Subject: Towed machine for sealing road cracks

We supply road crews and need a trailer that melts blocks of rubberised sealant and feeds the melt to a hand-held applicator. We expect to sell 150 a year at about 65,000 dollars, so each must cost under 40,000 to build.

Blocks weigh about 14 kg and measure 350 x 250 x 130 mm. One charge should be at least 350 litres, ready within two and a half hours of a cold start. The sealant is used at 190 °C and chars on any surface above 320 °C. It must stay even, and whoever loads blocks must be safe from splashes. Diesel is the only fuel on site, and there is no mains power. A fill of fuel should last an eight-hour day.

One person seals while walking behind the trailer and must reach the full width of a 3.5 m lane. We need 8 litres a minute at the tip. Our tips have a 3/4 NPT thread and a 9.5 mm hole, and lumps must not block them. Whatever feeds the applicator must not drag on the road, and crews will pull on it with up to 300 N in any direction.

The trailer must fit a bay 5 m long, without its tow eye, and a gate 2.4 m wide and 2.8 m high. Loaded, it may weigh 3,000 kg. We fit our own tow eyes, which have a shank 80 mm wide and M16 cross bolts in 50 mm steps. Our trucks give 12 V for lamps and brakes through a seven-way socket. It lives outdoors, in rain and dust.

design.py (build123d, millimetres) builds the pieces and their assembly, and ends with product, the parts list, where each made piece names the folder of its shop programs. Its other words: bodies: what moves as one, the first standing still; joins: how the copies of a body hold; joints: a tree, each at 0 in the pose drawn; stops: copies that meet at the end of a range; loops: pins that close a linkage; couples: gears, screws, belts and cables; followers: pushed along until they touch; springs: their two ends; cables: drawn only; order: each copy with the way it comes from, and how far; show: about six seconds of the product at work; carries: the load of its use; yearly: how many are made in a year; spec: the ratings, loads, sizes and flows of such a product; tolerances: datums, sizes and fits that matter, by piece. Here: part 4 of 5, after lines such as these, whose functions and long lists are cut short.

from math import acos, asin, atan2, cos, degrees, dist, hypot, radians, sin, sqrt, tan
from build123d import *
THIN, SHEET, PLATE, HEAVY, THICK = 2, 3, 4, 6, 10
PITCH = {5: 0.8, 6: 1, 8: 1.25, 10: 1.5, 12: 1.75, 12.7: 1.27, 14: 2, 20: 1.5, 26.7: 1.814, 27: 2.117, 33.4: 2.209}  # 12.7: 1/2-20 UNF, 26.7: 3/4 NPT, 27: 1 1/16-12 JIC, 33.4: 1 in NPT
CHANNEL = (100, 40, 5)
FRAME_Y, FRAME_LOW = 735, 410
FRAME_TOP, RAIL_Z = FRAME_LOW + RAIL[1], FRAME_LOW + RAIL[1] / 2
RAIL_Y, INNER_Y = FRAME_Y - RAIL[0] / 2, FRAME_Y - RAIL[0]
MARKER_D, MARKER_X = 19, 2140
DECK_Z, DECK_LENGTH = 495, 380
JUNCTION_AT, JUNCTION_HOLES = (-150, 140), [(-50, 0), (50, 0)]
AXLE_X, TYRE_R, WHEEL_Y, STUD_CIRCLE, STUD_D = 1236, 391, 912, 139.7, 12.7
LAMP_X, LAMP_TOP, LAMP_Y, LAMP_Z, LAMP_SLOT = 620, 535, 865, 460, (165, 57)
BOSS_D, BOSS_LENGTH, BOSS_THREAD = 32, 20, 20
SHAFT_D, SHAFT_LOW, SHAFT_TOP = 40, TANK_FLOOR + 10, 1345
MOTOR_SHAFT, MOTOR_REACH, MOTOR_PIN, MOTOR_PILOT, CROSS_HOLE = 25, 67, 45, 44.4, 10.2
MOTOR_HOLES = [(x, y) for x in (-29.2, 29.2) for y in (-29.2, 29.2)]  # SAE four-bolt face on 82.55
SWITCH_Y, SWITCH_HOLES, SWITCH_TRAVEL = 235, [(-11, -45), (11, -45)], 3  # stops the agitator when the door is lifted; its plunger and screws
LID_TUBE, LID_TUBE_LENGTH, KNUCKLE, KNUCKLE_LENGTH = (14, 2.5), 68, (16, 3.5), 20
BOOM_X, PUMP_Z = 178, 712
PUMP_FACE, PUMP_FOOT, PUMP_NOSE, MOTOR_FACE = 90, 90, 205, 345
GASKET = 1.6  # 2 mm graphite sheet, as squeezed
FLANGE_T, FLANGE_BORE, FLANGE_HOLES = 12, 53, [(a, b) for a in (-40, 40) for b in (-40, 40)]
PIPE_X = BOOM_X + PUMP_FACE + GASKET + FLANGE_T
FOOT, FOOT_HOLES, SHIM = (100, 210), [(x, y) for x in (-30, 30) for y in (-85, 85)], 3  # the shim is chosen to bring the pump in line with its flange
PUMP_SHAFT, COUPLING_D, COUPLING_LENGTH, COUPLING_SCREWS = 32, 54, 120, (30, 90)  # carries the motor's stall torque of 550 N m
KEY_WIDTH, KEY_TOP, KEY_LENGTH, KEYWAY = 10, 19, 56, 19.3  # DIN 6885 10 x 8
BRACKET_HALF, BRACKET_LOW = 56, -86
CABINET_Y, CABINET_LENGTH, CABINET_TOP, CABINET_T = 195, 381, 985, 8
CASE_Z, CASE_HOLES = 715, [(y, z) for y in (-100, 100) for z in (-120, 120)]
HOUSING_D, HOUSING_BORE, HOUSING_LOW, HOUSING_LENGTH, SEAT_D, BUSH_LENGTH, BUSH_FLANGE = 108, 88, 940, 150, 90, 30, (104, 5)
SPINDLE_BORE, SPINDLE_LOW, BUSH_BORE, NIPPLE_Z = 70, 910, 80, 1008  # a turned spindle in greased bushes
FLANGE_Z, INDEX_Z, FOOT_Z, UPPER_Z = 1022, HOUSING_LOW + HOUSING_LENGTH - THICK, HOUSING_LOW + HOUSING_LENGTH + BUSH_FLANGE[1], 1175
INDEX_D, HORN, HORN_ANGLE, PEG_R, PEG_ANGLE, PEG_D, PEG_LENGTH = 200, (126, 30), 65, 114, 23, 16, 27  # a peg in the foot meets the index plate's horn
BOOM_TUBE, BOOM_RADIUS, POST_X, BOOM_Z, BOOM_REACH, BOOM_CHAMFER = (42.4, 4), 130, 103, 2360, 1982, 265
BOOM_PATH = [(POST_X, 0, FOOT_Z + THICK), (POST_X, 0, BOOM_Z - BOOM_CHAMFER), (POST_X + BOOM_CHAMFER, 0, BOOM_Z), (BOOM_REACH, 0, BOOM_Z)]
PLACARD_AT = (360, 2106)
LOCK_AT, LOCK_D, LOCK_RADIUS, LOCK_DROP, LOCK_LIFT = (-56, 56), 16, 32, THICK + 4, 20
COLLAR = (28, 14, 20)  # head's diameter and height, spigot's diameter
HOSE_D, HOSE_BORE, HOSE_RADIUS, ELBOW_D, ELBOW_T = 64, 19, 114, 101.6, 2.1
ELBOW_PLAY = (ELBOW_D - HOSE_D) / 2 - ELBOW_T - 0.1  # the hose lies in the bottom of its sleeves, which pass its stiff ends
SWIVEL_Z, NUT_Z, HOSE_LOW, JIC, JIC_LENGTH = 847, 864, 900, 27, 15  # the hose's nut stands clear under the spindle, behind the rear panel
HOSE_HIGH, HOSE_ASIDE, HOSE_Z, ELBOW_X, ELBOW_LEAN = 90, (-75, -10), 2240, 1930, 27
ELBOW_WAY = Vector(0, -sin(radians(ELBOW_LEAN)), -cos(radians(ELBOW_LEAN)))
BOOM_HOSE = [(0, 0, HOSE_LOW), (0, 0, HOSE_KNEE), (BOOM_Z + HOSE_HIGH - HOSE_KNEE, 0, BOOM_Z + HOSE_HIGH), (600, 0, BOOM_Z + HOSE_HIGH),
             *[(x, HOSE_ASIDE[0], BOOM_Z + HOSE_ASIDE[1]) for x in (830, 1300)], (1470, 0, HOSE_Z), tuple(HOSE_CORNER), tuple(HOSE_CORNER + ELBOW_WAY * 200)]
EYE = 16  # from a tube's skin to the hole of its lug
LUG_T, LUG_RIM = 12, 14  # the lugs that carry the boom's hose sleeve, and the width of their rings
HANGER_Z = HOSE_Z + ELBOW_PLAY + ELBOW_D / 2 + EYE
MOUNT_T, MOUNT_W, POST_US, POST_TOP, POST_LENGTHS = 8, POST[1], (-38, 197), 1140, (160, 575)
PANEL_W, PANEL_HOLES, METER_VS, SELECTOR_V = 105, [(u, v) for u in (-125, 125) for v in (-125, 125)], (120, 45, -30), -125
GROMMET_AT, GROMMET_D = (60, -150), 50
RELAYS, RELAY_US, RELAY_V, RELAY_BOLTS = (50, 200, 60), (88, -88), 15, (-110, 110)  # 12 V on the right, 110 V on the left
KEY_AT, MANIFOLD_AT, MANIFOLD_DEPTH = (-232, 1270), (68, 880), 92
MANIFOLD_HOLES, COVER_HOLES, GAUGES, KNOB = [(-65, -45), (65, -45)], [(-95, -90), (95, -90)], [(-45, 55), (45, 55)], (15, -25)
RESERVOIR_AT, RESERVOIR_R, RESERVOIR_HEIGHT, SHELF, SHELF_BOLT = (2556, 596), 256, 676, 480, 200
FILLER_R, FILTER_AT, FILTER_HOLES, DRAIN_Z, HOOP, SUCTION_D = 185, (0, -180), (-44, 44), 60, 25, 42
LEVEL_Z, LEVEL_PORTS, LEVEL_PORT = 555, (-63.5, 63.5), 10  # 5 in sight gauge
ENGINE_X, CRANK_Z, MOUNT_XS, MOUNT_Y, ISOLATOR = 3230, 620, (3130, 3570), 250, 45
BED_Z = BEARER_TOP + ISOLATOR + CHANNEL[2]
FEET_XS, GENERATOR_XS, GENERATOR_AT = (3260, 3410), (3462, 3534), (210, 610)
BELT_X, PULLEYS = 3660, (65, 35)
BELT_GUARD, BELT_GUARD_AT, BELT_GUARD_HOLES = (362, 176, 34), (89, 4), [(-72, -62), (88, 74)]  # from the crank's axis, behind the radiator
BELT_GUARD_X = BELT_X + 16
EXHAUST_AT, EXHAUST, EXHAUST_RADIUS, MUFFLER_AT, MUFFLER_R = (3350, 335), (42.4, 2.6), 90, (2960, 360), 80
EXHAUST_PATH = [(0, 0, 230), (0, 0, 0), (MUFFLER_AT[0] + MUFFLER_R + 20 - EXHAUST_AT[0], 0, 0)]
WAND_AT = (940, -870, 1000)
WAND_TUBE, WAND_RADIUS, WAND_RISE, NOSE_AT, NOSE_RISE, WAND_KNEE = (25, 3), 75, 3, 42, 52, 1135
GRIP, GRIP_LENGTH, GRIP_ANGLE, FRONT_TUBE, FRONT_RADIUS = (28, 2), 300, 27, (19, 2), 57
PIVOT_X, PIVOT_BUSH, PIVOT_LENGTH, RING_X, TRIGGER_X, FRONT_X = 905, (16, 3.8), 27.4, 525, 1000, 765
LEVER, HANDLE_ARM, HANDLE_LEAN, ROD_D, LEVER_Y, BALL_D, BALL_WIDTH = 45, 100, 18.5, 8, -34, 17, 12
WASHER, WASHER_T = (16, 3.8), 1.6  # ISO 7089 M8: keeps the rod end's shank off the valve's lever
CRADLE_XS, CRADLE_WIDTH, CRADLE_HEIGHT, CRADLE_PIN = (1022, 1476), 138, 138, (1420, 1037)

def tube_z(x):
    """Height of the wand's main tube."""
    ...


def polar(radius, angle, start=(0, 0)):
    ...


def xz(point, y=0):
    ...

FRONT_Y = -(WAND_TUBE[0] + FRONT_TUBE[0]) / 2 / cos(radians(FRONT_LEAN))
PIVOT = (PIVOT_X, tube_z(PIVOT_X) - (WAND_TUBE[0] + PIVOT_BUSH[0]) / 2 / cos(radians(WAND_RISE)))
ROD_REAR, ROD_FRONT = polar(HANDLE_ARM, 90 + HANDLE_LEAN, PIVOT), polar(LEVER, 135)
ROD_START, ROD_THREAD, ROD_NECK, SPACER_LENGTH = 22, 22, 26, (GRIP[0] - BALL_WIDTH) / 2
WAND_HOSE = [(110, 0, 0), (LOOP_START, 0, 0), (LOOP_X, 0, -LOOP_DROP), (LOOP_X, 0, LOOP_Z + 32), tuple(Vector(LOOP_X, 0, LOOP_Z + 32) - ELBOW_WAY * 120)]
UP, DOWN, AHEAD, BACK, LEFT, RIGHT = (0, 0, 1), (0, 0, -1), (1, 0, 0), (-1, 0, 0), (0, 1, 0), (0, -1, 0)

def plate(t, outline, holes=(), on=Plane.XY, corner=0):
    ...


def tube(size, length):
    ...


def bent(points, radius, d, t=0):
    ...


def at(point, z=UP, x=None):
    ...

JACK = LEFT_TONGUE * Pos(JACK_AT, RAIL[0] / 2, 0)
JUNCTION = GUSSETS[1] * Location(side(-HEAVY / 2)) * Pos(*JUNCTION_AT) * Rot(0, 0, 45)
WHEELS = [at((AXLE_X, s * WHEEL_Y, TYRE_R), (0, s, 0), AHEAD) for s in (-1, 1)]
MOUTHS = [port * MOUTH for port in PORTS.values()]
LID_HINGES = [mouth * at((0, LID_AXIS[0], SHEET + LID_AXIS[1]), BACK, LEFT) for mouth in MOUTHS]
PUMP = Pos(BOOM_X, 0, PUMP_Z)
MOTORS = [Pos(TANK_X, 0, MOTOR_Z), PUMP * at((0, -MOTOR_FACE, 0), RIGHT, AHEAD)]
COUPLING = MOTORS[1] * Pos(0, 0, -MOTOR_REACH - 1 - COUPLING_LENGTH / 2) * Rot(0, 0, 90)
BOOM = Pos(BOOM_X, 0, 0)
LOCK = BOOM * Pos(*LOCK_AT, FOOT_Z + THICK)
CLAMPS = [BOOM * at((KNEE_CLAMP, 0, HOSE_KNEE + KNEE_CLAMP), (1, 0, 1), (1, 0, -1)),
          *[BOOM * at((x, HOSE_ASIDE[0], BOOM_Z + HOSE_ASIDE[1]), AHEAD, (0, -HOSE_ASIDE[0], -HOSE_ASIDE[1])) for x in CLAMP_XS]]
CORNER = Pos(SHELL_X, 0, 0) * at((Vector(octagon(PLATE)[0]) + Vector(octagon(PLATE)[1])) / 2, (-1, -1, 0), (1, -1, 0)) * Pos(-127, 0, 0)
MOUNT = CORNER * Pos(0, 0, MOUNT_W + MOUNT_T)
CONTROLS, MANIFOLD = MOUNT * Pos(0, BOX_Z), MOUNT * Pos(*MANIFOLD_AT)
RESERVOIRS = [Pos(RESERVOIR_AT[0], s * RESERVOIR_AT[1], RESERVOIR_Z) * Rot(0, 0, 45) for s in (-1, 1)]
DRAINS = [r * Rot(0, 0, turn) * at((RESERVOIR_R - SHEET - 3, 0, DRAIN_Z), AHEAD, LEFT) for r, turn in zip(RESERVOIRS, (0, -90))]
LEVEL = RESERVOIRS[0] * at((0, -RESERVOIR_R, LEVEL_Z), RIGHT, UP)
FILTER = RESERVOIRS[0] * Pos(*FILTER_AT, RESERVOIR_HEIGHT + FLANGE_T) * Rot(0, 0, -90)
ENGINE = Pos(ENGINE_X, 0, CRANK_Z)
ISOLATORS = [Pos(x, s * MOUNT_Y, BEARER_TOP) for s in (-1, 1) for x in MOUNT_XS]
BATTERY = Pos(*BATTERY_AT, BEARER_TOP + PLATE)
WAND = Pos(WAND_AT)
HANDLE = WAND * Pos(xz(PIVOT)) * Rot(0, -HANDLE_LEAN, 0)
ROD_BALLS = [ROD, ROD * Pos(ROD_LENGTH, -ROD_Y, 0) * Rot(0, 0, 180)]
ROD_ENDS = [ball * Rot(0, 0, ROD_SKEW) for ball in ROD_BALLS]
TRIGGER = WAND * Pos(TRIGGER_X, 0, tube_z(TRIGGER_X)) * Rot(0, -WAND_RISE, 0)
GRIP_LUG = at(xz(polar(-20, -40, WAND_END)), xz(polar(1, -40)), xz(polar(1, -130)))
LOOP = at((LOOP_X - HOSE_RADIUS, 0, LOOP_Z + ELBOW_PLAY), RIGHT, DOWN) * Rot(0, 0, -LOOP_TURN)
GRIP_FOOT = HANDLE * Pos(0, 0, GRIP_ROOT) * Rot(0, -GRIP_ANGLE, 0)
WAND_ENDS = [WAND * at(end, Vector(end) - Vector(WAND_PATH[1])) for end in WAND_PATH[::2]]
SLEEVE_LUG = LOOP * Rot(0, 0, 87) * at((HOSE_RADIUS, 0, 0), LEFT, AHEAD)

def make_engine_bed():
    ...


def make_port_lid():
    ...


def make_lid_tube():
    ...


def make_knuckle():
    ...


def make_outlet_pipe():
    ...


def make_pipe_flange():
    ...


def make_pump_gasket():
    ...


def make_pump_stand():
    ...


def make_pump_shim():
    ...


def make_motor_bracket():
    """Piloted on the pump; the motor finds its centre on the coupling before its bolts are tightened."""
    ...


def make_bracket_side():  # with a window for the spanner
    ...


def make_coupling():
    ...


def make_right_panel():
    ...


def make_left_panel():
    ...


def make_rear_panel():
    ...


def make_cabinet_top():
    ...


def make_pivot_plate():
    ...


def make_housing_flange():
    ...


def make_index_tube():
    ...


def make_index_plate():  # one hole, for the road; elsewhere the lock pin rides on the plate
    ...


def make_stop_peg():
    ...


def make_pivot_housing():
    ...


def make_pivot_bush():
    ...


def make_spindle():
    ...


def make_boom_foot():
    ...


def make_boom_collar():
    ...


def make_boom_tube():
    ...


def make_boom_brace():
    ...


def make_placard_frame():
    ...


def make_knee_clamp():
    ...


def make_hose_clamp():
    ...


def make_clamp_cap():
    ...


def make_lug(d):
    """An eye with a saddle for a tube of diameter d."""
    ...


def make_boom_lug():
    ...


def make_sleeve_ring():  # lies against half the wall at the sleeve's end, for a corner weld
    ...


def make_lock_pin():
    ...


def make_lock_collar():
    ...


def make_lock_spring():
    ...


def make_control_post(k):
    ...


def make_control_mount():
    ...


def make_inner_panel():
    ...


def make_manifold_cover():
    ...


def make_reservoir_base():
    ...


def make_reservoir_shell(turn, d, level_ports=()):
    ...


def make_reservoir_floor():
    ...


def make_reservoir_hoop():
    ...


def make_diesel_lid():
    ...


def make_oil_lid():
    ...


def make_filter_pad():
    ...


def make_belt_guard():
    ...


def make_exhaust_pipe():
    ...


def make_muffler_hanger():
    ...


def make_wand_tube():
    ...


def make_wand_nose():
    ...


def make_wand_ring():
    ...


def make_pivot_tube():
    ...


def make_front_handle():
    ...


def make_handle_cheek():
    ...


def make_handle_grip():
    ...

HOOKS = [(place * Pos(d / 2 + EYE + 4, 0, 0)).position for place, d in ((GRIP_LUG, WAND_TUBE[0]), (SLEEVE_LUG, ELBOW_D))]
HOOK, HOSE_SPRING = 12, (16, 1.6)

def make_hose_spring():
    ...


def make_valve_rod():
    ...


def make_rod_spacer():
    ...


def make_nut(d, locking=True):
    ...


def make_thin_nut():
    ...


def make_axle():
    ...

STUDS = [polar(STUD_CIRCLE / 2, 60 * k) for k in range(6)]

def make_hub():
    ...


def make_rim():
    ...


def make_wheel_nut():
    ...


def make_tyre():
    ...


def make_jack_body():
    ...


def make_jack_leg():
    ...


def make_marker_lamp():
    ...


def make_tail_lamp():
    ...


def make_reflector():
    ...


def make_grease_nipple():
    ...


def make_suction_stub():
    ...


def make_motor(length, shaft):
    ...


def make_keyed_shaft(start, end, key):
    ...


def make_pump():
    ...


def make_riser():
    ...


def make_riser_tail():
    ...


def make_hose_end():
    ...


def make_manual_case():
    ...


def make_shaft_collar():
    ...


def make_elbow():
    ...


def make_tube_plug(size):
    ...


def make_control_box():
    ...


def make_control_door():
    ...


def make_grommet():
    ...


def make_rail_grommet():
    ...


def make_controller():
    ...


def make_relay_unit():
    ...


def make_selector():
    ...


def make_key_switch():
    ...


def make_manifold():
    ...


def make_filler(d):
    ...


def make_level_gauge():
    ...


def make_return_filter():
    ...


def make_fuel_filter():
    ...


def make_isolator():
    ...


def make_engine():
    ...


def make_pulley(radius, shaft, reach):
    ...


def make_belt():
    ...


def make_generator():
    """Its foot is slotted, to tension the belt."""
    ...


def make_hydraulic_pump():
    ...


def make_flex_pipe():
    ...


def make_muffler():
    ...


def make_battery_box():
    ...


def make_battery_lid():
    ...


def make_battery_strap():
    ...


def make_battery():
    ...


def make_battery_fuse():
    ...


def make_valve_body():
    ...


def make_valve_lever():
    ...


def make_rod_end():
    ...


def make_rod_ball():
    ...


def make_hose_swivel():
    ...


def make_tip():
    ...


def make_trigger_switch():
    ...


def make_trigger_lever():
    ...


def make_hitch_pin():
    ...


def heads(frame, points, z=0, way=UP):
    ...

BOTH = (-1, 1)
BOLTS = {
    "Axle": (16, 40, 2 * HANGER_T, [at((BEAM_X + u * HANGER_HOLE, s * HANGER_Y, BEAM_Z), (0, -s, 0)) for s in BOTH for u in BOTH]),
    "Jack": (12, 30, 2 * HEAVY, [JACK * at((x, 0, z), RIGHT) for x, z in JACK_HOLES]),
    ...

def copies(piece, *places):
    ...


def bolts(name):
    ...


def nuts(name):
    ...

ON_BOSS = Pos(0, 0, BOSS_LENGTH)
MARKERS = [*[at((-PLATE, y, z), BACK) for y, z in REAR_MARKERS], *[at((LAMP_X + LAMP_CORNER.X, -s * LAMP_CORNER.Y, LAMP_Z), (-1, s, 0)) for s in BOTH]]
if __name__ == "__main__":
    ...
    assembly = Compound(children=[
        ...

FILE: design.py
        *copies(make_knuckle(), *[hinge * Pos(0, 0, z) for hinge in LID_HINGES for z in (-55, 55 - KNUCKLE_LENGTH)]),  # Knuckle
        *copies(make_port_lid(), *[mouth * Pos(0, 0, SHEET) for mouth in MOUTHS]),  # Port lid
        *copies(make_lid_tube(), *[hinge * Pos(0, 0, -LID_TUBE_LENGTH / 2) for hinge in LID_HINGES]),  # Lid tube
        at((PIPE_X, 0, PUMP_Z), AHEAD) * make_outlet_pipe(),  # Outlet pipe-1
        PUMP * Location(Plane.YZ.offset(PUMP_FACE + GASKET)) * make_pipe_flange(),  # Pipe flange-1
        PUMP * Location(Plane.YZ.offset(PUMP_FACE)) * make_pump_gasket(),  # Pump gasket-1
        Pos(BOOM_X, 0, DECK_Z) * make_pump_stand(),  # Pump stand-1
        PUMP * Pos(0, 0, -PUMP_FOOT - SHIM) * make_pump_shim(),  # Pump shim-1
        PUMP * make_pump(),  # Sealant pump-1
        COUPLING * make_keyed_shaft(-112, COUPLING_LENGTH / 2 - 1, 1),  # Pump shaft-1
        PUMP * make_motor_bracket(),  # Motor bracket-1
        *copies(make_bracket_side(), *[PUMP * Pos(s * (BRACKET_HALF + HEAVY / 2), 0, 0) for s in BOTH]),  # Bracket side
        COUPLING * make_coupling(),  # Coupling-1
        *copies(plate(-8, 8), *[COUPLING * at((KEY_TOP + 8, 0, z), AHEAD) for z in COUPLING_SCREWS]),  # Coupling set screw
        MOTORS[1] * make_motor(210, PUMP_SHAFT),  # Pump motor-1
        MOTORS[1] * Rot(0, 0, 90) * make_keyed_shaft(-MOTOR_REACH, 40, 2 - MOTOR_REACH),  # Pump motor shaft-1
        PUMP * Pos(0, 0, 95) * make_riser(),  # Riser-1
        BOOM * Pos(0, 0, SWIVEL_Z) * make_riser_tail(),  # Riser tail-1

        BOOM * Pos(0, 0, NUT_Z) * make_hose_end(),  # Hose end-1
        Pos(0, 0, DECK_Z) * make_right_panel(),  # Right panel-1
        Pos(0, 0, DECK_Z) * make_left_panel(),  # Left panel-1
        Pos(0, 0, CASE_Z) * make_rear_panel(),  # Rear panel-1
        at((0, 0, CASE_Z), BACK, RIGHT) * make_manual_case(),  # Manual case-1
        BOOM * Pos(0, 0, CABINET_TOP - CABINET_T) * make_cabinet_top(),  # Cabinet top-1
        BOOM * Pos(0, 0, CABINET_TOP) * make_pivot_plate(),  # Pivot plate-1
        BOOM * Pos(0, 0, FLANGE_Z) * make_housing_flange(),  # Housing flange-1
        BOOM * Pos(0, 0, FLANGE_Z + THICK) * make_index_tube(),  # Index tube-1
        BOOM * Pos(0, 0, INDEX_Z) * make_index_plate(),  # Index plate-1
        BOOM * Pos(0, 0, HOUSING_LOW) * make_pivot_housing(),  # Pivot housing-1
        BOOM * at((-HOUSING_D / 2, 0, NIPPLE_Z), BACK) * make_grease_nipple(),  # Grease nipple-1
        *copies(make_pivot_bush(), BOOM * Pos(0, 0, HOUSING_LOW + HOUSING_LENGTH), BOOM * at((0, 0, HOUSING_LOW), DOWN)),  # Pivot bush
        BOOM * Pos(0, 0, SPINDLE_LOW) * make_spindle(),  # Spindle-1
        BOOM * Pos(0, 0, HOUSING_LOW - BUSH_FLANGE[1] - 20) * make_shaft_collar(),  # Shaft collar-1
        BOOM * Pos(0, 0, FOOT_Z) * make_boom_foot(),  # Boom foot-1
        BOOM * Pos(*polar(PEG_R, PEG_ANGLE), FOOT_Z + THICK - PEG_LENGTH) * make_stop_peg(),  # Stop peg-1
        BOOM * Pos(0, 0, UPPER_Z) * make_boom_collar(),  # Boom collar-1
        BOOM * make_boom_tube(),  # Boom tube-1
        BOOM * at(BOOM_PATH[-1], AHEAD) * make_tube_plug(BOOM_TUBE),  # Boom cap-1
        BOOM * make_boom_brace(),  # Boom brace-1
        *copies(make_placard_frame(), *[BOOM * Pos(xz(PLACARD_AT, y)) for y in (-HEAVY / 2, HEAVY / 2 + THIN)]),  # Placard frame
        CLAMPS[0] * make_knee_clamp(),  # Knee clamp-1
        *copies(make_hose_clamp(), *CLAMPS[1:]),  # Hose clamp
        *copies(make_clamp_cap(), *[clamp * Rot(0, 0, 180) for clamp in CLAMPS]),  # Clamp cap
        BOOM * at((ELBOW_X + LUG_T / 2, 0, HANGER_Z), AHEAD, UP) * make_boom_lug(),  # Boom lug-1
        BOOM * at((ELBOW_X - LUG_T / 2, 0, HANGER_Z), AHEAD, DOWN) * make_sleeve_ring(),  # Sleeve ring-1
        WAND * SLEEVE_LUG * Pos(ELBOW_D / 2 + EYE, 0, 0) * Rot(0, 0, 180) * make_lug(ELBOW_D),  # Sleeve lug-1
        *copies(make_elbow(), BOOM * at(Vector(ELBOW_X, 0, HOSE_Z + ELBOW_PLAY) + ELBOW_WAY * HOSE_RADIUS, ELBOW_WAY.cross(Vector(BACK)), -ELBOW_WAY), WAND * LOOP),  # Hose sleeve
        BOOM * bent(BOOM_HOSE, HOSE_RADIUS, HOSE_D, (HOSE_D - HOSE_BORE) / 2),  # Boom hose-1
        LOCK * Pos(0, 0, INDEX_Z - LOCK_DROP - FOOT_Z) * Rot(0, 0, -45) * make_lock_pin(),  # Lock pin-1
        LOCK * make_lock_collar(),  # Lock collar-1
        LOCK * at((-LOCK_D / 2 - 6, 0, COLLAR[1] / 2), BACK) * plate(-6, 5),  # Lock set screw-1
        LOCK * Pos(0, 0, COLLAR[1]) * make_lock_spring(),  # Lock spring-1
        CORNER * at((POST_US[0], POST_TOP, MOUNT_W / 2), UP, RIGHT) * make_control_post(0),  # Short post-1
        CORNER * at((POST_US[1], POST_TOP, MOUNT_W / 2), UP, RIGHT) * make_control_post(1),  # Long post-1
        MOUNT * make_control_mount(),  # Control mount-1
        CONTROLS * make_control_box(),  # Control box-1
        CONTROLS * make_control_door(),  # Control door-1
        CONTROLS * Pos(*GROMMET_AT, 1.5) * make_grommet(),  # Grommet-1
        CONTROLS * Pos(RELAY_US[0], RELAY_V, 1.5) * make_relay_unit(),  # Control relays-1
        CONTROLS * Pos(RELAY_US[1], RELAY_V, 1.5) * make_relay_unit(),  # Power relays-1
        CONTROLS * Pos(0, 0, PANEL_W) * make_inner_panel(),  # Inner panel-1
        *copies(make_controller(), *[CONTROLS * Pos(0, v, PANEL_W + THIN) for v in METER_VS]),  # Controller
        CONTROLS * Pos(0, SELECTOR_V, PANEL_W + THIN) * make_selector(),  # Selector-1
        MOUNT * Pos(*KEY_AT) * make_key_switch(),  # Key switch-1
        MANIFOLD * make_manifold(),  # Manifold-1
        MANIFOLD * make_manifold_cover(),  # Manifold cover-1
        *copies(make_reservoir_base(), *RESERVOIRS),  # Reservoir base
        *copies(make_reservoir_floor(), *RESERVOIRS),  # Reservoir floor
        RESERVOIRS[0] * Rot(0, 0, 180) * make_reservoir_shell(180, SUCTION_D, LEVEL_PORTS),  # Oil tank shell-1
        LEVEL * make_level_gauge(),  # Level gauge-1
        RESERVOIRS[1] * Rot(0, 0, 180) * make_reservoir_shell(90, BOSS_D),  # Diesel tank shell-1
        *copies(make_reservoir_hoop(), *[r * Pos(0, 0, RESERVOIR_HEIGHT - PLATE - HOOP) for r in RESERVOIRS]),  # Reservoir hoop
        RESERVOIRS[0] * Pos(0, 0, RESERVOIR_HEIGHT - PLATE) * make_oil_lid(),  # Oil tank lid-1
        RESERVOIRS[1] * Pos(0, 0, RESERVOIR_HEIGHT - PLATE) * make_diesel_lid(),  # Diesel tank lid-1
        RESERVOIRS[0] * Pos(FILLER_R - 15, 0, RESERVOIR_HEIGHT) * make_filler(80),  # Oil filler-1
        RESERVOIRS[1] * Pos(FILLER_R + 20, 0, RESERVOIR_HEIGHT) * make_filler(62),  # Diesel filler-1
        FILTER * Pos(0, 0, -FLANGE_T) * make_filter_pad(),  # Filter pad-1
        FILTER * make_return_filter(),  # Return filter-1
        DRAINS[0] * make_suction_stub(),  # Suction fitting-1
        DRAINS[1] * ON_BOSS * make_fuel_filter(),  # Fuel filter-1
        *copies(make_isolator(), *ISOLATORS),  # Isolator
        *copies(make_nut(10), *[p * at((0, 0, -CHANNEL[2]), DOWN) for p in ISOLATORS], *[p * Pos(0, 0, ISOLATOR + CHANNEL[2]) for p in ISOLATORS]),  # Isolator nut
        *copies(make_engine_bed(), *[at((MOUNT_XS[0] - 40, s * MOUNT_Y, BED_Z), DOWN, AHEAD) for s in BOTH]),  # Engine bed
        ENGINE * make_engine(),  # Engine-1
        at((BELT_X, 0, CRANK_Z), AHEAD) * make_pulley(PULLEYS[0], 30, 70),  # Crank pulley-1
        Pos(BELT_X, *GENERATOR_AT) * make_generator(),  # Generator-1
        at((BELT_X, *GENERATOR_AT), AHEAD) * make_pulley(PULLEYS[1], 17, 60),  # Generator pulley-1
        Pos(BELT_X, 0, CRANK_Z) * make_belt(),  # Belt-1
        at((BELT_GUARD_X + THIN, BELT_GUARD_AT[0], CRANK_Z + BELT_GUARD_AT[1]), BACK, RIGHT) * make_belt_guard(),  # Belt guard-1
        ENGINE * at((0, 0, 0), BACK, LEFT) * make_hydraulic_pump(),  # Hydraulic pump-1
        Pos(*EXHAUST_AT, MUFFLER_AT[1] + EXHAUST_PATH[0][2] - 20) * make_flex_pipe(),  # Flex pipe-1
        Pos(*EXHAUST_AT, MUFFLER_AT[1]) * make_exhaust_pipe(),  # Exhaust pipe-1
        Pos(xz(MUFFLER_AT, EXHAUST_AT[1])) * make_muffler(),  # Muffler-1
        *copies(make_muffler_hanger(), *[Pos(xz(MUFFLER_AT, EXHAUST_AT[1] + s * 150)) for s in BOTH]),  # Muffler hanger
        BATTERY * make_battery_box(),  # Battery box-1
        BATTERY * make_battery(),  # Battery-1
        BATTERY * Pos(75, 55, 200) * make_battery_fuse(),  # Battery fuse-1
        BATTERY * make_battery_lid(),  # Battery lid-1
        BATTERY * make_battery_strap(),  # Battery strap-1
        Pos(AXLE_X, 0, TYRE_R) * make_axle(),  # Axle-1
        *copies(make_hub(), *WHEELS),  # Hub
        *copies(make_rim(), *WHEELS),  # Rim
        *copies(make_tyre(), *WHEELS),  # Tyre
        *copies(make_wheel_nut(), *[p for wheel in WHEELS for p in heads(wheel, STUDS)]),  # Wheel nut
        JACK * make_jack_body(),  # Jack-1
        JACK * make_jack_leg(),  # Jack leg-1
        *copies(make_marker_lamp(), *MARKERS),  # Red lamp
        *copies(make_marker_lamp(), *[at((MARKER_X, s * FRAME_Y, RAIL_Z), (0, s, 0)) for s in BOTH]),  # Amber lamp
        *copies(make_rail_grommet(), *[at((MARKER_X, s * INNER_Y, RAIL_Z), (0, -s, 0)) for s in BOTH]),  # Rail grommet
        *copies(make_tail_lamp(), *[at((LAMP_X, s * LAMP_Y, LAMP_Z), BACK, LEFT) for s in BOTH]),  # Tail lamp
        *copies(make_reflector(), *[at((183, s * FRAME_Y, RAIL_Z), (0, s, 0), AHEAD) for s in BOTH]),  # Red reflector
        *copies(make_reflector(), *[at((2858, s * FRAME_Y, RAIL_Z), (0, s, 0), AHEAD) for s in BOTH]),  # Amber reflector
        WAND * make_wand_tube(),  # Wand tube-1
        WAND * Pos(NOSE_AT, 0, 0) * make_wand_nose(),  # Wand nose-1

        WAND * at((RING_X, 0, 0), AHEAD, UP) * make_wand_ring(),  # Wand ring-1
        WAND * at(xz(PIVOT, -PIVOT_LENGTH / 2), LEFT) * make_pivot_tube(),  # Pivot tube-1

        WAND * Pos(FRONT_X, FRONT_Y, tube_z(FRONT_X)) * make_front_handle(),  # Front handle-1
        WAND * GRIP_LUG * Pos(WAND_TUBE[0] / 2 + EYE, 0, 0) * Rot(0, 0, 180) * make_lug(WAND_TUBE[0]),  # Grip lug-1
        *copies(make_handle_cheek(), *[HANDLE * Pos(0, s * (GRIP[0] + PLATE) / 2, 0) for s in BOTH]),  # Handle cheek
        GRIP_FOOT * make_handle_grip(),  # Handle grip-1
        GRIP_FOOT * Pos(0, 0, GRIP_LENGTH) * make_tube_plug(GRIP),  # Grip cap-1
        *copies(make_tube_plug(WAND_TUBE), *WAND_ENDS),  # Wand cap
        ROD_ENDS[0] * at((ROD_START, 0, 0), AHEAD) * make_valve_rod(),  # Valve rod-1
        *copies(make_rod_end(), *ROD_ENDS),  # Rod end
        *copies(make_rod_ball(), *ROD_BALLS),  # Rod ball
        *copies(make_thin_nut(), *[end * at((36, 0, 0), AHEAD, UP) for end in ROD_ENDS]),  # Rod nut
        *copies(make_rod_spacer(), *[ROD_BALLS[1] * at((0, s * BALL_WIDTH / 2, 0), (0, s, 0)) for s in BOTH]),  # Rod spacer
        WAND * make_valve_body(),  # Valve-1
        WAND * make_valve_lever(),  # Valve lever-1
        WAND * at(xz(ROD_FRONT, LEVER_Y), RIGHT) * tube(WASHER, WASHER_T),  # Lever washer-1
        WAND * make_hose_swivel(),  # Hose swivel-1
        WAND * make_tip(),  # Tip-1
        WAND * bent(WAND_HOSE, HOSE_RADIUS, HOSE_D, (HOSE_D - HOSE_BORE) / 2),  # Wand hose-1
        TRIGGER * make_trigger_switch(),  # Trigger switch-1
        TRIGGER * make_trigger_lever(),  # Trigger-1
        WAND * at(HOOKS[0], HOOKS[1] - HOOKS[0]) * Pos(0, 0, HOOK) * make_hose_spring(),  # Hose spring-1
        at(xz(CRADLE_PIN, WAND_AT[1] - CRADLE_WIDTH / 2), RIGHT, AHEAD) * make_hitch_pin(),  # Cradle pin-1
        *bolts("Axle"),  # Axle bolt
        *nuts("Axle"),  # Axle nut
        *bolts("Jack"),  # Jack bolt
        *nuts("Jack"),  # Jack nut
        *bolts("Burner mount"),  # Burner mount bolt
        *bolts("Burner"),  # Burner bolt
        *bolts("Inspection"),  # Inspection bolt
        *bolts("Guard"),  # Guard bolt
        *bolts("Door switch"),  # Door switch bolt
        *bolts("Bearing"),  # Bearing bolt
        *bolts("Motor stand"),  # Motor stand bolt
        *bolts("Agitator motor"),  # Agitator motor bolt
        *bolts("Agitator drive"),  # Agitator drive bolt
        *nuts("Agitator drive"),  # Agitator drive nut
        *bolts("Arm"),  # Arm bolt
        *nuts("Arm"),  # Arm nut
        *bolts("Lid"),  # Lid bolt
        *nuts("Lid"),  # Lid nut
        *bolts("Pump foot"),  # Pump foot bolt
        *nuts("Pump foot"),  # Pump foot nut
        *bolts("Pump flange"),  # Pump flange bolt
        *bolts("Bracket"),  # Bracket bolt
        *bolts("Pump motor"),  # Pump motor bolt
        *bolts("Cabinet foot"),  # Cabinet foot bolt
        *nuts("Cabinet foot"),  # Cabinet foot nut
        *bolts("Cabinet top"),  # Cabinet top bolt
        *nuts("Cabinet top"),  # Cabinet top nut
        *bolts("Rear panel"),  # Rear panel bolt
        *bolts("Case"),  # Case bolt
        *bolts("Hanger"),  # Hanger bolt
        *nuts("Hanger"),  # Hanger nut
        *bolts("Clamp"),  # Clamp bolt
        *bolts("Mount"),  # Mount bolt
        *bolts("Breakaway"),  # Breakaway bolt
        *nuts("Breakaway"),  # Breakaway nut
        *bolts("Junction box"),  # Junction box bolt
        *bolts("Control box"),  # Control box bolt
        *bolts("Relay"),  # Relay bolt
        *bolts("Inner panel"),  # Inner panel bolt
        *bolts("Key switch"),  # Key switch bolt
        *bolts("Manifold"),  # Manifold bolt
        *bolts("Cover"),  # Cover bolt
        *bolts("Reservoir"),  # Reservoir bolt
        *nuts("Reservoir"),  # Reservoir nut
        *bolts("Filter"),  # Filter bolt
        *bolts("Engine"),  # Engine bolt
        *nuts("Engine"),  # Engine nut
        *bolts("Generator"),  # Generator bolt
        *nuts("Generator"),  # Generator nut
        *bolts("Earth"),  # Earth bolt
        *nuts("Earth"),  # Earth nut
        *bolts("Belt guard"),  # Belt guard bolt
        *bolts("Hydraulic pump"),  # Hydraulic pump bolt
        *bolts("Battery box"),  # Battery box bolt
        *nuts("Battery box"),  # Battery box nut
        *bolts("Handle"),  # Handle bolt
        *nuts("Handle"),  # Handle nut
        *bolts("Lever"),  # Lever bolt
        *nuts("Lever"),  # Lever nut
        *bolts("Cheek"),  # Cheek bolt
        *nuts("Cheek"),  # Cheek nut
        *bolts("Trigger"),  # Trigger bolt
        *nuts("Trigger"),  # Trigger nut
    ])


# ---------------------------------------------------------------- pieces

STEEL, ZINC, FLAKE, BLACK = "mild steel S235", "zinc steel", "zinc flake steel", "black paint"
PAINT, GREY = "#e8e8e4 paint", "#8a8d90 paint"  # silicone high-temperature paint on the tank's top, firebox, stack and exhaust; none inside the tanks


def made(names, material=STEEL, finish=PAINT, **more):
    return {name: {"folder": name.lower().replace(" ", "_").replace("-", "_"), "material": material, "finish": finish, **more} for name in names.split(", ")}


def unit(names, sold_as, finish, grams, *threads, material="steel", **more):
    return {name: {"bought": sold_as, "finish": finish, "material": material, "grams": grams, "threads": [t for group in threads for t in group], **more} for name in names.split(", ")}


def thread(d, starts, way, length, male=False):
    return [{"male": male, "d": d, "pitch": PITCH[d], "from": list(Vector(p)), "to": list(Vector(p) + Vector(way) * length)} for p in starts]


HOT = "Burner mount, Burner, Inspection, Guard, Door switch, Bearing, Motor stand, Agitator motor, Agitator drive, Arm, Lid, Pump foot, Pump flange, Bracket, Lever".split(", ")  # too hot for nylon


def locked(name, grip):
    """The agitator's cross bolt is sheared by 380 N m at a stall."""
    return ", grade 10.9" if name == "Agitator drive" else "" if grip else ", high-temperature thread lock" if name in HOT else ", thread lock"


ORIGIN = [(0, 0, 0)]
INTO_BOSS = thread(BOSS_THREAD, ORIGIN, DOWN, 14, True)
MOTOR_THREADS = thread(10, MOTOR_HOLES, UP, 20)
PIECES = {
    **made("Side rail, Tongue rail, Rail cap, Deck, Tank bearer, Cross member, Engine bearer, Tongue bearer, Nose plate, Hitch channel, Hitch gusset, "
           "Switch tab, Plug tab, Accessory plate, Jack plate, Axle hanger, Fender skirt, Fender, Right lamp box, Left lamp box, Drip tray, Cradle side, Cradle rest, Swivel rest, Shelf, Short rib, Long rib, "
           "Battery tray, Shell floor, Right shell, Left shell, Outlet cover, Tank top, Chamber wrap, Chamber top, Chamber side, Burner mount, Burner pad, Inspection cover, Burner hood, Stack, Stack guard, Stack cap, "
           "Expansion shell, Expansion end, Oil pipe, Boss, Bearing pad, Motor stand, Hatch, Hatch sill, Hinge lug, Door rest, Door, Hinge tube, Door handle, Block holder, "
           "Rear port roof, Front port roof, Rear port side, Front port side, Port floor, Port mouth, Knuckle, Port lid, Lid tube, Pipe flange, Pump stand, Motor bracket, Bracket side, "
           "Right panel, Left panel, Rear panel, Cabinet top, Pivot plate, Housing flange, Index tube, Index plate, Pivot housing, Boom foot, Boom collar, Boom brace, Placard frame, Knee clamp, "
           "Hose clamp, Clamp cap, Sleeve lug, Short post, Long post, Control mount, Inner panel, Manifold cover, Reservoir base, Reservoir floor, Oil tank shell, "
           "Diesel tank shell, Reservoir hoop, Oil tank lid, Filter pad, Diesel tank lid, Engine bed, Belt guard, Muffler hanger"),
    **made("Boom tube, Boom lug, Sleeve ring, Spindle, Stop peg, Tie-down", "structural steel S355"),
    **made("Agitator shaft", "structural steel S355", "steel"),
    **made("Lock pin", "structural steel S355", ZINC),
    **made("Coupling", "alloy steel 42CrMo4", ZINC),
    **made("Flue baffle", "stainless steel 304", "stainless steel"),
    **made("Tank wall, Tank floor, Jacket wall, Jacket floor, Tank leg, Tank spacer, Outlet jacket, Outlet ring, Outlet grid, Outlet pipe, Drain pipe, Well stay, Steady socket, Arm hub, Agitator arm, Paddle", finish="steel"),
    **made("Exhaust pipe", finish=GREY),
    **made("Hinge rod, Lock collar, Valve rod, Pump shim", finish=ZINC),
    **made("Wand tube, Front handle, Handle grip, Pivot tube, Rod spacer", "aluminium 6061-T4", "aluminium"),
    **made("Wand nose, Wand ring, Grip lug, Handle cheek", "aluminium 5052-H32", "aluminium"),
    **made("Pivot bush, Steady bush", "phosphor bronze", "bronze"),
    **made("Splash ring", "PTFE", "white plastic"),
    **made("Lock spring, Hose spring", "stainless steel 304", "stainless steel"),
    **unit("Axle", "torsion axle 2700 kg with electric brakes, 6 on 5.5 in", BLACK, 55000),
    **unit("Hub", "torsion axle 2700 kg with electric brakes, 6 on 5.5 in", GREY, 16000, thread(STUD_D, STUDS, UP, 26, True)),
    **unit("Rim", "wheel 16 x 6 with tyre ST235/80R16", PAINT, 12000),
    **unit("Tyre", "wheel 16 x 6 with tyre ST235/80R16", "#3a3a3a rubber", 16000, material="rubber"),
    **unit("Jack", "side-wind screw jack 5000 lb", ZINC, 5500),
    **unit("Jack leg", "side-wind screw jack 5000 lb", ZINC, 2800),
    **unit("Insulation", "ceramic fibre board 38 mm, 1260 C", "white ceramic", 47000, material="ceramic fibre"),  # flat boards cut by knife, drawn as one liner
    **unit("Top lining", "ceramic fibre board 38 mm, 1260 C, under the top", "white ceramic", 13000, material="ceramic fibre"),
    **unit("Outlet lining", "ceramic fibre board 38 mm, 1260 C, round the outlet", "white ceramic", 700, material="ceramic fibre"),
    **unit("Pump gasket", "graphite flange gasket 2 mm for the pump's 2 in port", "dark grey", 25, material="graphite"),
    **unit("Wheel nut", "wheel nut 1/2-20 UNF with 60 degree cone", ZINC, 30, thread(STUD_D, [(0, 0, 2)], UP, 19)),
    **unit("Door switch", "sealed plunger limit switch 12 V 5 A, to 180 C, spring return", "aluminium", 160, thread(6, SWITCH_HOLES, UP, 14), material="aluminium"),
    **unit("Door switch plunger", "sealed plunger limit switch 12 V 5 A, to 180 C, spring return", "stainless steel", 20),
    **unit("Battery fuse", "battery terminal clamp with two fuses 12 V, 30 A and 20 A", "red plastic", 80, material="PA6"),
    **unit("Chamber lining", "ceramic fibre chamber liner 25 mm", "white ceramic", 3500, material="ceramic fibre"),
    **unit("Burner", "diesel burner 12 V 120 W, 1.75 gal/h, with photocell and lock-out", BLACK, 11000),
    **unit("Thermocouple", "type J thermocouple M20x1.5", "stainless steel", 150, INTO_BOSS),
    **unit("Thermometer", "dial thermometer 300 C M20x1.5", "stainless steel", 400, INTO_BOSS),
    **unit("Thermowell", "weld-in thermowell 20 x 530 for 8 mm stems, M20x1.5", "stainless steel", 1150, thread(BOSS_THREAD, [(0, 0, BOSS_LENGTH)], DOWN, 16), material="stainless steel"),
    **unit("Limit thermostat", "high-limit thermostat 300 C with manual reset, 12 V 20 A, M20x1.5", "aluminium", 450, INTO_BOSS),
    **unit("Oil union", "socket-weld pipe union 3/4 in", PAINT, 400),
    **unit("Grease nipple", "grease nipple DIN 71412 A M6", ZINC, 3, thread(6, ORIGIN, DOWN, 5.5, True)),
    **unit("Level gauge", "weld-pad sight gauge 5 in", "steel", 600),
    **unit("Trailer plug", "seven-way trailer plug 12 V on its cord", "black plastic", 150, material="PA6"),
    **unit("Dipstick", "screw-in dipstick M20x1.5", ZINC, 250, INTO_BOSS),
    **unit("Breather", "gooseneck breather M20x1.5", ZINC, 200, INTO_BOSS),
    **unit("Drain plug", "hexagon plug M20x1.5 with copper washer", ZINC, 70, INTO_BOSS),
    **unit("Suction fitting", "weld-in flange with screw-in strainer and 1 1/4 in hose tail", "steel", 450),
    **unit("Fuel filter", "diesel filter 3 in with shut-off, M20x1.5", "aluminium", 700, INTO_BOSS, material="aluminium"),
    **unit("Junction box", "seven-way trailer junction box 12 V", "black plastic", 350, thread(6, JUNCTION_HOLES, UP, 18), material="PP"),
    **unit("Breakaway switch", "trailer breakaway switch 12 V", "black plastic", 120, material="PA6"),
    **unit("Bearing housing", "high-temperature flange bearing UCF208, 230 C, with grease nipple", GREY, 1400),
    **unit("Bearing ring", "high-temperature flange bearing UCF208, 230 C, with grease nipple", "steel", 500, thread(8, [(0, -SHAFT_D / 2, 44)], RIGHT, 6.5)),
    **unit("Agitator motor", "orbital hydraulic motor 370 cm3, cross-drilled shaft", GREY, 7000, MOTOR_THREADS),
    **unit("Agitator motor shaft", "orbital hydraulic motor 370 cm3, cross-drilled shaft", "steel", 400),
    **unit("Pump motor", "orbital hydraulic motor 740 cm3, keyed shaft 32 mm", GREY, 8500, MOTOR_THREADS),
    **unit("Pump motor shaft", "orbital hydraulic motor 740 cm3, keyed shaft 32 mm", "steel", 400),
    **unit("Sealant pump", "helical gear pump 20 gal/min with packed gland, 20 bar relief, and 110 V 800 W heater with thermostat and thermal fuse", GREY, 18000, thread(10, [(PUMP_FACE, *p) for p in FLANGE_HOLES], BACK, 20),
           thread(10, [xz(p, -PUMP_NOSE) for p in FLANGE_HOLES], LEFT, 18), thread(33.4, [(0, 0, 95)], DOWN, 22), material="cast iron"),
    **unit("Pump shaft", "helical gear pump 20 gal/min with packed gland, 20 bar relief, and 110 V 800 W heater with thermostat and thermal fuse", "steel", 650),
    **unit("Riser", "live hose swivel 1 in NPT to 3/4 in JIC", ZINC, 450, thread(33.4, ORIGIN, DOWN, 18, True)),
    **unit("Riser tail", "live hose swivel 1 in NPT to 3/4 in JIC", ZINC, 200, thread(JIC, [(0, 0, NUT_Z - SWIVEL_Z)], UP, JIC_LENGTH, True)),
    **unit("Hose end", "crimped hose end with 3/4 in JIC swivel nut", ZINC, 150, thread(JIC, ORIGIN, UP, JIC_LENGTH)),
    # one flexible hose, drawn as two fixed runs and a free span between them
    **unit("Boom hose", "heated sealant hose 3/4 in, convoluted PTFE, boom run", "#55585c rubber", 7000, material="PTFE"),
    **unit("Wand hose", "heated sealant hose 3/4 in, convoluted PTFE, wand end", "#55585c rubber", 1600, material="PTFE"),
    **unit("Hose sleeve", "steel tube elbow 90 deg, 4 in x 14 gauge, 4.5 in radius", PAINT, 900),
    **unit("Boom cap", "ribbed rubber tube insert 42.4 mm", "black rubber", 10, material="rubber EPDM"),
    **unit("Grip cap", "ribbed rubber tube insert 28 mm", "black rubber", 5, material="rubber EPDM"),
    **unit("Wand cap", "silicone tube insert 25 mm", "black rubber", 5, material="silicone"),
    **unit("Shaft collar", "split clamp collar 80 mm", "blackened steel", 700),
    **unit("Manual case", "weatherproof document case", "#55585c plastic", 900, thread(6, CASE_HOLES, UP, 18), material="PP"),
    **unit("Control box", "hinged steel enclosure 16 x 12 x 6 in IP66 with quarter-turn latch", "#d0d2d0 paint", 5000, thread(6, [(*p, PANEL_W) for p in PANEL_HOLES], DOWN, 16)),
    **unit("Control door", "hinged steel enclosure 16 x 12 x 6 in IP66 with quarter-turn latch", "#d0d2d0 paint", 1900),
    **unit("Grommet", "cable grommet 50 mm", "black rubber", 12, material="rubber EPDM"),
    **unit("Rail grommet", "cable grommet 19 mm", "black rubber", 3, material="rubber EPDM"),
    **unit("Controller", "temperature controller 1/8 DIN 12 V with relay and panel clip", "black plastic", 250, material="PC"),
    **unit("Control relays", "DIN-rail unit 12 V: terminals, four 30 A relays, fuses 10 A and 20 A", "grey plastic", 600, material="PA6"),
    **unit("Power relays", "DIN-rail unit 110 V: two 25 A relays with 12 V coils, covered terminals, earth bar", "grey plastic", 600, material="PA6"),
    **unit("Selector", "rotary selector switch 22 mm 12 V 20 A with fuse and panel clip", "black plastic", 90, material="PA6"),
    **unit("Key switch", "engine key switch box 12 V", BLACK, 600, thread(6, [(-25, 0), (25, 0)], UP, 14)),
    **unit("Manifold", "hydraulic valve block 12 V: two spools, reliefs at 55 and 76 bar, flow control, two gauges", "aluminium", 11000, thread(6, [(*p, MANIFOLD_DEPTH) for p in COVER_HOLES], DOWN, 14), material="aluminium"),
    **unit("Oil filler", "weld-on filler neck with breather cap", ZINC, 350),
    **unit("Diesel filler", "weld-on filler neck with gauge cap", ZINC, 300),
    **unit("Return filter", "tank-top return filter 10 micron", "aluminium", 1100, material="aluminium"),
    **unit("Isolator", "rubber isolator 52 x 45 with M10 studs", "black rubber", 200, thread(10, ORIGIN, DOWN, 22, True), thread(10, [(0, 0, ISOLATOR)], UP, 22, True)),
    **unit("Engine", "three-cylinder diesel power unit 14 kW with radiator, starter and alternator", GREY, 125000, thread(10, [(0, -53, 0), (0, 53, 0)], AHEAD, 22),
           thread(8, [(BELT_GUARD_X - ENGINE_X, *p) for p in BELT_GUARD_HOLES], BACK, 20), material="cast iron"),
    **unit("Crank pulley", "three-cylinder diesel power unit 14 kW with radiator, starter and alternator", BLACK, 2000),
    **unit("Generator", "belt-driven generator 110 V 2 kW with 18 A fuse and RCD", GREY, 9000),
    **unit("Generator pulley", "belt-driven generator 110 V 2 kW with 18 A fuse and RCD", BLACK, 700),
    **unit("Belt", "V-belt A29", "black rubber", 110, material="rubber"),
    **unit("Hydraulic pump", "two-section hydraulic gear pump 10 + 6 cm3, SAE A", "aluminium", 5500, material="aluminium"),
    **unit("Flex pipe", "flexible exhaust coupling 42 mm with a clip at each end", "blackened steel", 450),
    **unit("Muffler", "weld-on muffler 160 x 440", GREY, 4500),
    **unit("Battery box, Battery lid", "battery box group 26 with lid", "#55585c plastic", 700, material="PP"),
    **unit("Battery strap", "webbing strap 38 mm with buckle", "black plastic", 60, material="PP", flexible=True),
    **unit("Battery", "lead-acid battery 12 V group 26", "black plastic", 13000, material="PP"),
    **unit("Red lamp", "LED clearance lamp 3/4 in red 12 V with grommet", "red plastic", 15, material="rubber"),
    **unit("Amber lamp", "LED clearance lamp 3/4 in amber 12 V with grommet", "orange plastic", 15, material="rubber"),
    **unit("Tail lamp", "LED oval tail lamp 6 in 12 V with grommet", "red plastic", 200, material="rubber"),
    **unit("Red reflector", "oval reflector on foam tape, red", "red plastic", 25, material="acrylic"),
    **unit("Amber reflector", "oval reflector on foam tape, amber", "orange plastic", 25, material="acrylic"),
    **unit("Valve", "ball valve 3/4 NPT, 25 bar at 230 C", "stainless steel", 420, thread(26.7, [(-NOSE_AT, 0, 0)], AHEAD, 14), thread(26.7, [(NOSE_AT, 0, 0)], BACK, 14)),
    **unit("Valve lever", "ball valve 3/4 NPT, 25 bar at 230 C", "stainless steel", 150),
    **unit("Rod end", "rod end M8 female", ZINC, 25, thread(8, [(36, 0, 0)], BACK, 18)),
    **unit("Rod ball", "rod end M8 female", "steel", 9),
    **unit("Hose swivel", "live hose swivel 3/4 NPT with lock nut", ZINC, 450, thread(26.7, [(NOSE_AT - 12, 0, 0)], AHEAD, 12, True)),
    **unit("Tip", "swivel disc tip 3/4 NPT, 3/8 in orifice", ZINC, 600, thread(26.7, [(-NOSE_AT, 0, 0)], AHEAD, 12, True)),
    **unit("Trigger switch, Trigger", "sealed hand-lever switch 12 V, spring return", "black plastic", 70, material="PA6"),
    **unit("Cradle pin", "ball-lock pin 8 x 140 with L handle", ZINC, 120),
    "Guard spacer": {"bought": "ISO4032 M6", "finish": PAINT},
    "Chamber nut": {"bought": "ISO4032 M8", "finish": PAINT},  # unplated, welded behind the lip
    **{name: {"bought": size, "finish": FLAKE} for name, size in (
        ("Isolator nut", "ISO7040 M10"), ("Rod nut", "ISO4035 M8"), ("Lever washer", "ISO7089 M8"), ("Hinge clip", "DIN6799 12"), ("Lock set screw", "ISO4026 M5x6, thread lock"),
        ("Bearing set screw", "ISO4026 M8x8, high-temperature thread lock"), ("Coupling set screw", "ISO4026 M8x8, high-temperature thread lock"))},
    **{f"{name} bolt": {"bought": f"ISO4017 M{d}x{length}" + locked(name, grip), "finish": FLAKE} for name, (d, length, grip, _) in BOLTS.items()},
    **{f"{name} nut": {"bought": f"ISO7040 M{d}", "finish": FLAKE} for name, (d, _, grip, _) in BOLTS.items() if grip and name not in HOT},
    **{f"{name} nut": {"bought": f"all-metal lock nut M{d}", "finish": FLAKE, "threads": thread(d, ORIGIN, UP, d)} for name, (d, _, grip, _) in BOLTS.items() if grip and name in HOT},
}


# ---------------------------------------------------------------- joins and order of assembly

JOINS = []


def named(text):
    """Copies from a list such as "Deck, Side rail-2, Shelf-1..2"."""
    names = []
    for name in filter(None, text.split(", ")):
        piece, _, number = name.rpartition("-")
        first, _, last = number.partition("..")
        names += [f"{piece}-{k}" for k in range(int(first), int(last or first) + 1)] if first.isdigit() else [name if name[0] == "@" else f"{name}-1"]
    return names


def put(what, way=UP, to="", how="weld", travel=300, **more):
    """One step, and the joins that are made in it. Welds are MIG, on the wand TIG."""
    JOINS.extend([a, b, how] for a in named(what) for b in named(to))
    return [{"put": named(what), "from": list(Vector(way).normalized()), "travel": travel, **more}]


def fasten(*what):
    JOINS.append([*named(", ".join(what[:2])), what[2] if len(what) > 2 else "weld"])
    return []


def group(name, *steps):
    return [{"group": name, "steps": [s for some in steps for s in some]}]


def normal(place):
    return Plane(place).z_dir


def bolt_up(name, aside=None):
    """Bolts that point the same way go in together, then their nuts. aside: for each place, the way on of its last piece."""
    _, length, grip, places = BOLTS[name]
    ways, steps = {}, []
    for k, place in enumerate(places, 1):
        ways.setdefault(k if aside else tuple(round(v, 4) for v in normal(place)), []).append(k)
    for ks in ways.values():
        place = places[ks[0] - 1]
        for kind, way, travel in [("bolt", normal(place), length + 2), ("nut", -normal(place), length - grip + 2)][: 1 + bool(grip)]:
            steps += put(", ".join(f"{name} {kind}-{k}" for k in ks), way, travel=travel)
        if aside:
            steps[-1]["path"] = [list(way * travel), *aside(place.position)]
    return steps


def fender(k, hand, out):
    return [*put(f"Fender skirt-{k}", out, f"Side rail-{k}"), *put(f"Fender-{k}", out, f"Fender skirt-{k}", travel=400), *put(f"{hand} lamp box", BACK, f"Fender-{k}, Side rail-{k}")]


def port(k, name):
    a, b, out = f"{name} port side-1", f"{name} port side-2", normal(MOUTHS[k - 1])
    return [*put(f"{a}, {b}", UP, "Tank top"), *put(f"Port floor-{k}", UP, f"{a}, {b}, Tank top"), *put(f"{name} port roof", UP, f"{a}, {b}, Tank top"),
            *put(f"Port mouth-{k}", out, f"{a}, {b}, {name} port roof, Port floor-{k}", travel=60), *put(f"Knuckle-{2 * k - 1}..{2 * k}", out, f"Port mouth-{k}", travel=60)]


def reservoir(k, name, outlet, *fittings):
    shell = f"{name} tank shell"
    return group(name, put(shell), put(f"Reservoir floor-{k}", DOWN, shell), put(outlet, normal(DRAINS[k - 1]), shell), put(f"Reservoir base-{k}", DOWN, shell),
                 put(f"Reservoir hoop-{k}", UP, shell), put(f"{name} tank lid", UP, shell), put(f"{name} filler", UP, f"{name} tank lid"),
                 *fittings) + put(f"@{name}")


FACING = normal(CORNER)

ORDER = [
    # frame weldment
    *put("Side rail-1..2"), *put("Deck", DOWN, "Side rail-1..2"), *put("Tank bearer-1..2", DOWN, "Side rail-1..2"), *put("Cross member", UP, "Side rail-1..2"),
    *put("Engine bearer", DOWN, "Side rail-1..2"), *put("Rail cap-1", BACK, "Side rail-1"), *put("Rail cap-2", BACK, "Side rail-2"),

    *put("Tongue rail-1", UP, "Side rail-1"), *put("Tongue rail-2", UP, "Side rail-2"), *put("Tongue bearer", DOWN, "Tongue rail-1..2"),
    *put("Nose plate", AHEAD, "Tongue rail-1..2"), *put("Hitch channel", AHEAD, "Nose plate"),
    *put("Hitch gusset-1", UP, "Tongue rail-1, Nose plate", travel=350), *put("Hitch gusset-2", UP, "Tongue rail-2, Nose plate", travel=350),
    *put("Tie-down-1..2, Axle hanger-1", DOWN, "Side rail-1"), *put("Tie-down-3..4, Axle hanger-2", DOWN, "Side rail-2"),
    *put("Accessory plate-1", RIGHT, "Side rail-1"), *put("Accessory plate-2", RIGHT, "Tongue rail-1"), *put("Jack plate, Switch tab, Plug tab", LEFT, "Tongue rail-2"), *put("Battery tray", UP, "Side rail-1, Engine bearer"),
    *put("Shelf-1", UP, "Side rail-1, Cross member"), *put("Shelf-2", UP, "Side rail-2, Cross member"),
    *put("Short rib-1..3, Long rib-1", DOWN, "Side rail-1, Shelf-1"), *put("Short rib-4..6, Long rib-2", DOWN, "Side rail-2, Shelf-2"),
    *put("Muffler hanger-1..2", UP, "Engine bearer"), *put("Muffler", DOWN, "Muffler hanger-1..2"), *put("Exhaust pipe", AHEAD, "Muffler", travel=60),
    # shell and firebox; "glue" on the linings is refractory cement
    *put("Shell floor", UP, "Side rail-1..2, Tank bearer-1..2"), *put("Right shell", UP, "Side rail-1, Shell floor"), *put("Left shell", UP, "Side rail-2, Shell floor, Right shell"),
    *group("chamber", put("Chamber wrap"), put("Chamber side-1", RIGHT, "Chamber wrap"), put("Chamber side-2", LEFT, "Chamber wrap"), put("Chamber top", UP, "Chamber side-1..2"),
           put("Chamber nut-1..3", BACK, "Chamber top", travel=20), put("Chamber nut-4..6", BACK, "Chamber wrap", travel=20)),
    *put("@chamber", AHEAD), *fasten("Chamber side-1", "Right shell"), *fasten("Chamber side-2", "Left shell"), *fasten("Chamber side-1", "Shell floor"), *fasten("Chamber side-2", "Shell floor"),
    *fasten("Chamber top", "Right shell"), *fasten("Chamber top", "Left shell"),
    *put("Insulation", UP, "Shell floor", "glue", 800),
    # tank in its jacket, seal-welded
    *group("lower arm", put("Arm hub-1"), put("Agitator arm-1", AHEAD, "Arm hub-1"), put("Paddle-1..2", DOWN, "Agitator arm-1")), *group("upper arm", put("Arm hub-2"), put("Agitator arm-2", RIGHT, "Arm hub-2")),
    *group("agitator", put("Agitator shaft"), put("@upper arm", DOWN), put("@lower arm", DOWN), bolt_up("Arm")),
    *group("tank floor", put("Tank floor"), put("Steady socket", UP, "Tank floor"), put("Tank spacer-1..4", DOWN, "Tank floor"), put("Steady bush")),
    *group("tank", put("Tank top"), put("Tank wall", DOWN, "Tank top"), put("Jacket wall", DOWN, "Tank top", travel=650), put("Top lining", DOWN, "Tank top", "glue", 650),
           put("Flue baffle", AHEAD, "Jacket wall"), put("Outlet pipe", BACK, "Tank wall"), put("Outlet jacket", BACK, "Jacket wall"), put("Outlet ring", BACK, "Outlet jacket, Outlet pipe"),
           put("Outlet grid", AHEAD, "Tank wall", path=[[50, 0, 0], [0, 0, -300]]), put("Thermowell-1..2", UP, "Tank top", travel=560), put("Well stay-1..2", DOWN, "Tank wall"),
           put("@agitator", DOWN, travel=750), put("@tank floor", DOWN), fasten("Tank floor", "Tank wall"), put("Jacket floor", DOWN, "Jacket wall"),
           put("Drain pipe, Tank leg-1..4", DOWN, "Jacket floor"), put("Boss-6", DOWN, "Drain pipe")),
    *put("@tank", UP, travel=800), *fasten("Tank top", "Right shell"), *fasten("Tank top", "Left shell"),
    *put("Outlet lining", BACK, "Insulation", "glue"), *put("Outlet cover", BACK, "Right shell, Left shell"),
    *put("Pipe flange", BACK, "Outlet pipe"), *put("Pump stand", UP, "Deck"),  # the stand is set to the flange with a jig
    # on the tank's top
    *put("Bearing pad, Hatch, Boss-1..4, Oil union, Stack, Hinge lug-1..2, Door rest-1..2", UP, "Tank top"), *put("Oil pipe", UP, "Oil union"), *put("Hatch sill", UP, "Tank top, Hatch"), *put("Stack cap", UP, "Stack"),
    *put("Guard spacer-1..4", RIGHT, "Stack", travel=20), *put("Guard spacer-5..8", BACK, "Stack", travel=20),
    *group("expansion tank", put("Expansion shell"), put("Expansion end-1", BACK, "Expansion shell"), put("Expansion end-2", AHEAD, "Expansion shell"), put("Boss-5", UP, "Expansion shell")),
    *put("@expansion tank"), *fasten("Expansion end-1", "Tank top"), *fasten("Expansion end-2", "Tank top"), *fasten("Oil pipe", "Expansion shell"),
    *port(1, "Rear"), *port(2, "Front"), *put("Burner hood", AHEAD, "Right shell, Left shell"),
    *put("Short post, Long post", FACING, "Right shell"),
    *fender(1, "Right", RIGHT), *fender(2, "Left", LEFT), *put("Drip tray", UP, "Side rail-1, Right lamp box"), *put("Cradle side-1..2", UP, "Fender-1"), *put("Cradle rest, Swivel rest", UP, "Fender-1, Cradle side-1..2"),
    # after paint: running gear and lamps; "press" on a lamp is its barbed rubber grommet
    *put("Axle, Hub-1..2", DOWN), *bolt_up("Axle"), *put("Rim-1, Tyre-1", RIGHT), *put("Wheel nut-1..6", RIGHT), *put("Rim-2, Tyre-2", LEFT), *put("Wheel nut-7..12", LEFT),
    *put("Jack, Jack leg", LEFT), *bolt_up("Jack"),
    *put("Breakaway switch"), *bolt_up("Breakaway"), *put("Junction box", normal(JUNCTION), path=[list(normal(JUNCTION) * 5), [-200, 0, 300]]), *bolt_up("Junction box"), *put("Trailer plug", UP, "Plug tab", "rests"),
    *put("Red lamp-1..3", BACK, "Deck", "press"), *put("Red lamp-4", (-1, -1, 0), "Right lamp box", "press", 40), *put("Red lamp-5", (-1, 1, 0), "Left lamp box", "press", 40),
    *put("Tail lamp-1", BACK, "Right lamp box", "press"), *put("Tail lamp-2", BACK, "Left lamp box", "press"),
    *put("Amber lamp-1", RIGHT, "Side rail-1", "press"), *put("Amber lamp-2", LEFT, "Side rail-2", "press"),
    *put("Rail grommet-1", LEFT, "Side rail-1", "press", 20), *put("Rail grommet-2", RIGHT, "Side rail-2", "press", 20),
    *put("Red reflector-1, Amber reflector-1", RIGHT, "Side rail-1", "glue"), *put("Red reflector-2, Amber reflector-2", LEFT, "Side rail-2", "glue"),  # by their foam tape
    # burner, agitator drive, door and lids
    *put("Chamber lining", AHEAD, travel=430), *group("burner mount", put("Burner mount"), put("Burner pad", AHEAD, "Burner mount")), *put("@burner mount", AHEAD, travel=100), *bolt_up("Burner mount", lambda p: [[400, 0, 0]]),
    *put("Inspection cover", AHEAD), *bolt_up("Inspection"), *put("Burner", AHEAD, travel=100), *bolt_up("Burner", lambda p: [[0, 5 * p.Y, 0]]),
    *put("Stack guard-1", RIGHT, travel=50), *put("Stack guard-2", AHEAD, travel=50, path=[[-4, 0, 0], [0, -250, 0]]), *bolt_up("Guard"),
    *put("Thermocouple-1..2, Thermometer, Limit thermostat, Dipstick, Breather, Drain plug-2", UP, travel=560), *put("Drain plug-1", DOWN),
    *put("Door switch, Door switch plunger"), *bolt_up("Door switch"),
    *put("Splash ring"), *put("Bearing housing, Bearing ring"), *bolt_up("Bearing"), *put("Bearing set screw", RIGHT, travel=15),
    *group("agitator drive", put("Motor stand"), put("Agitator motor, Agitator motor shaft"), bolt_up("Agitator motor")), *put("@agitator drive"), *bolt_up("Motor stand"), *bolt_up("Agitator drive"),
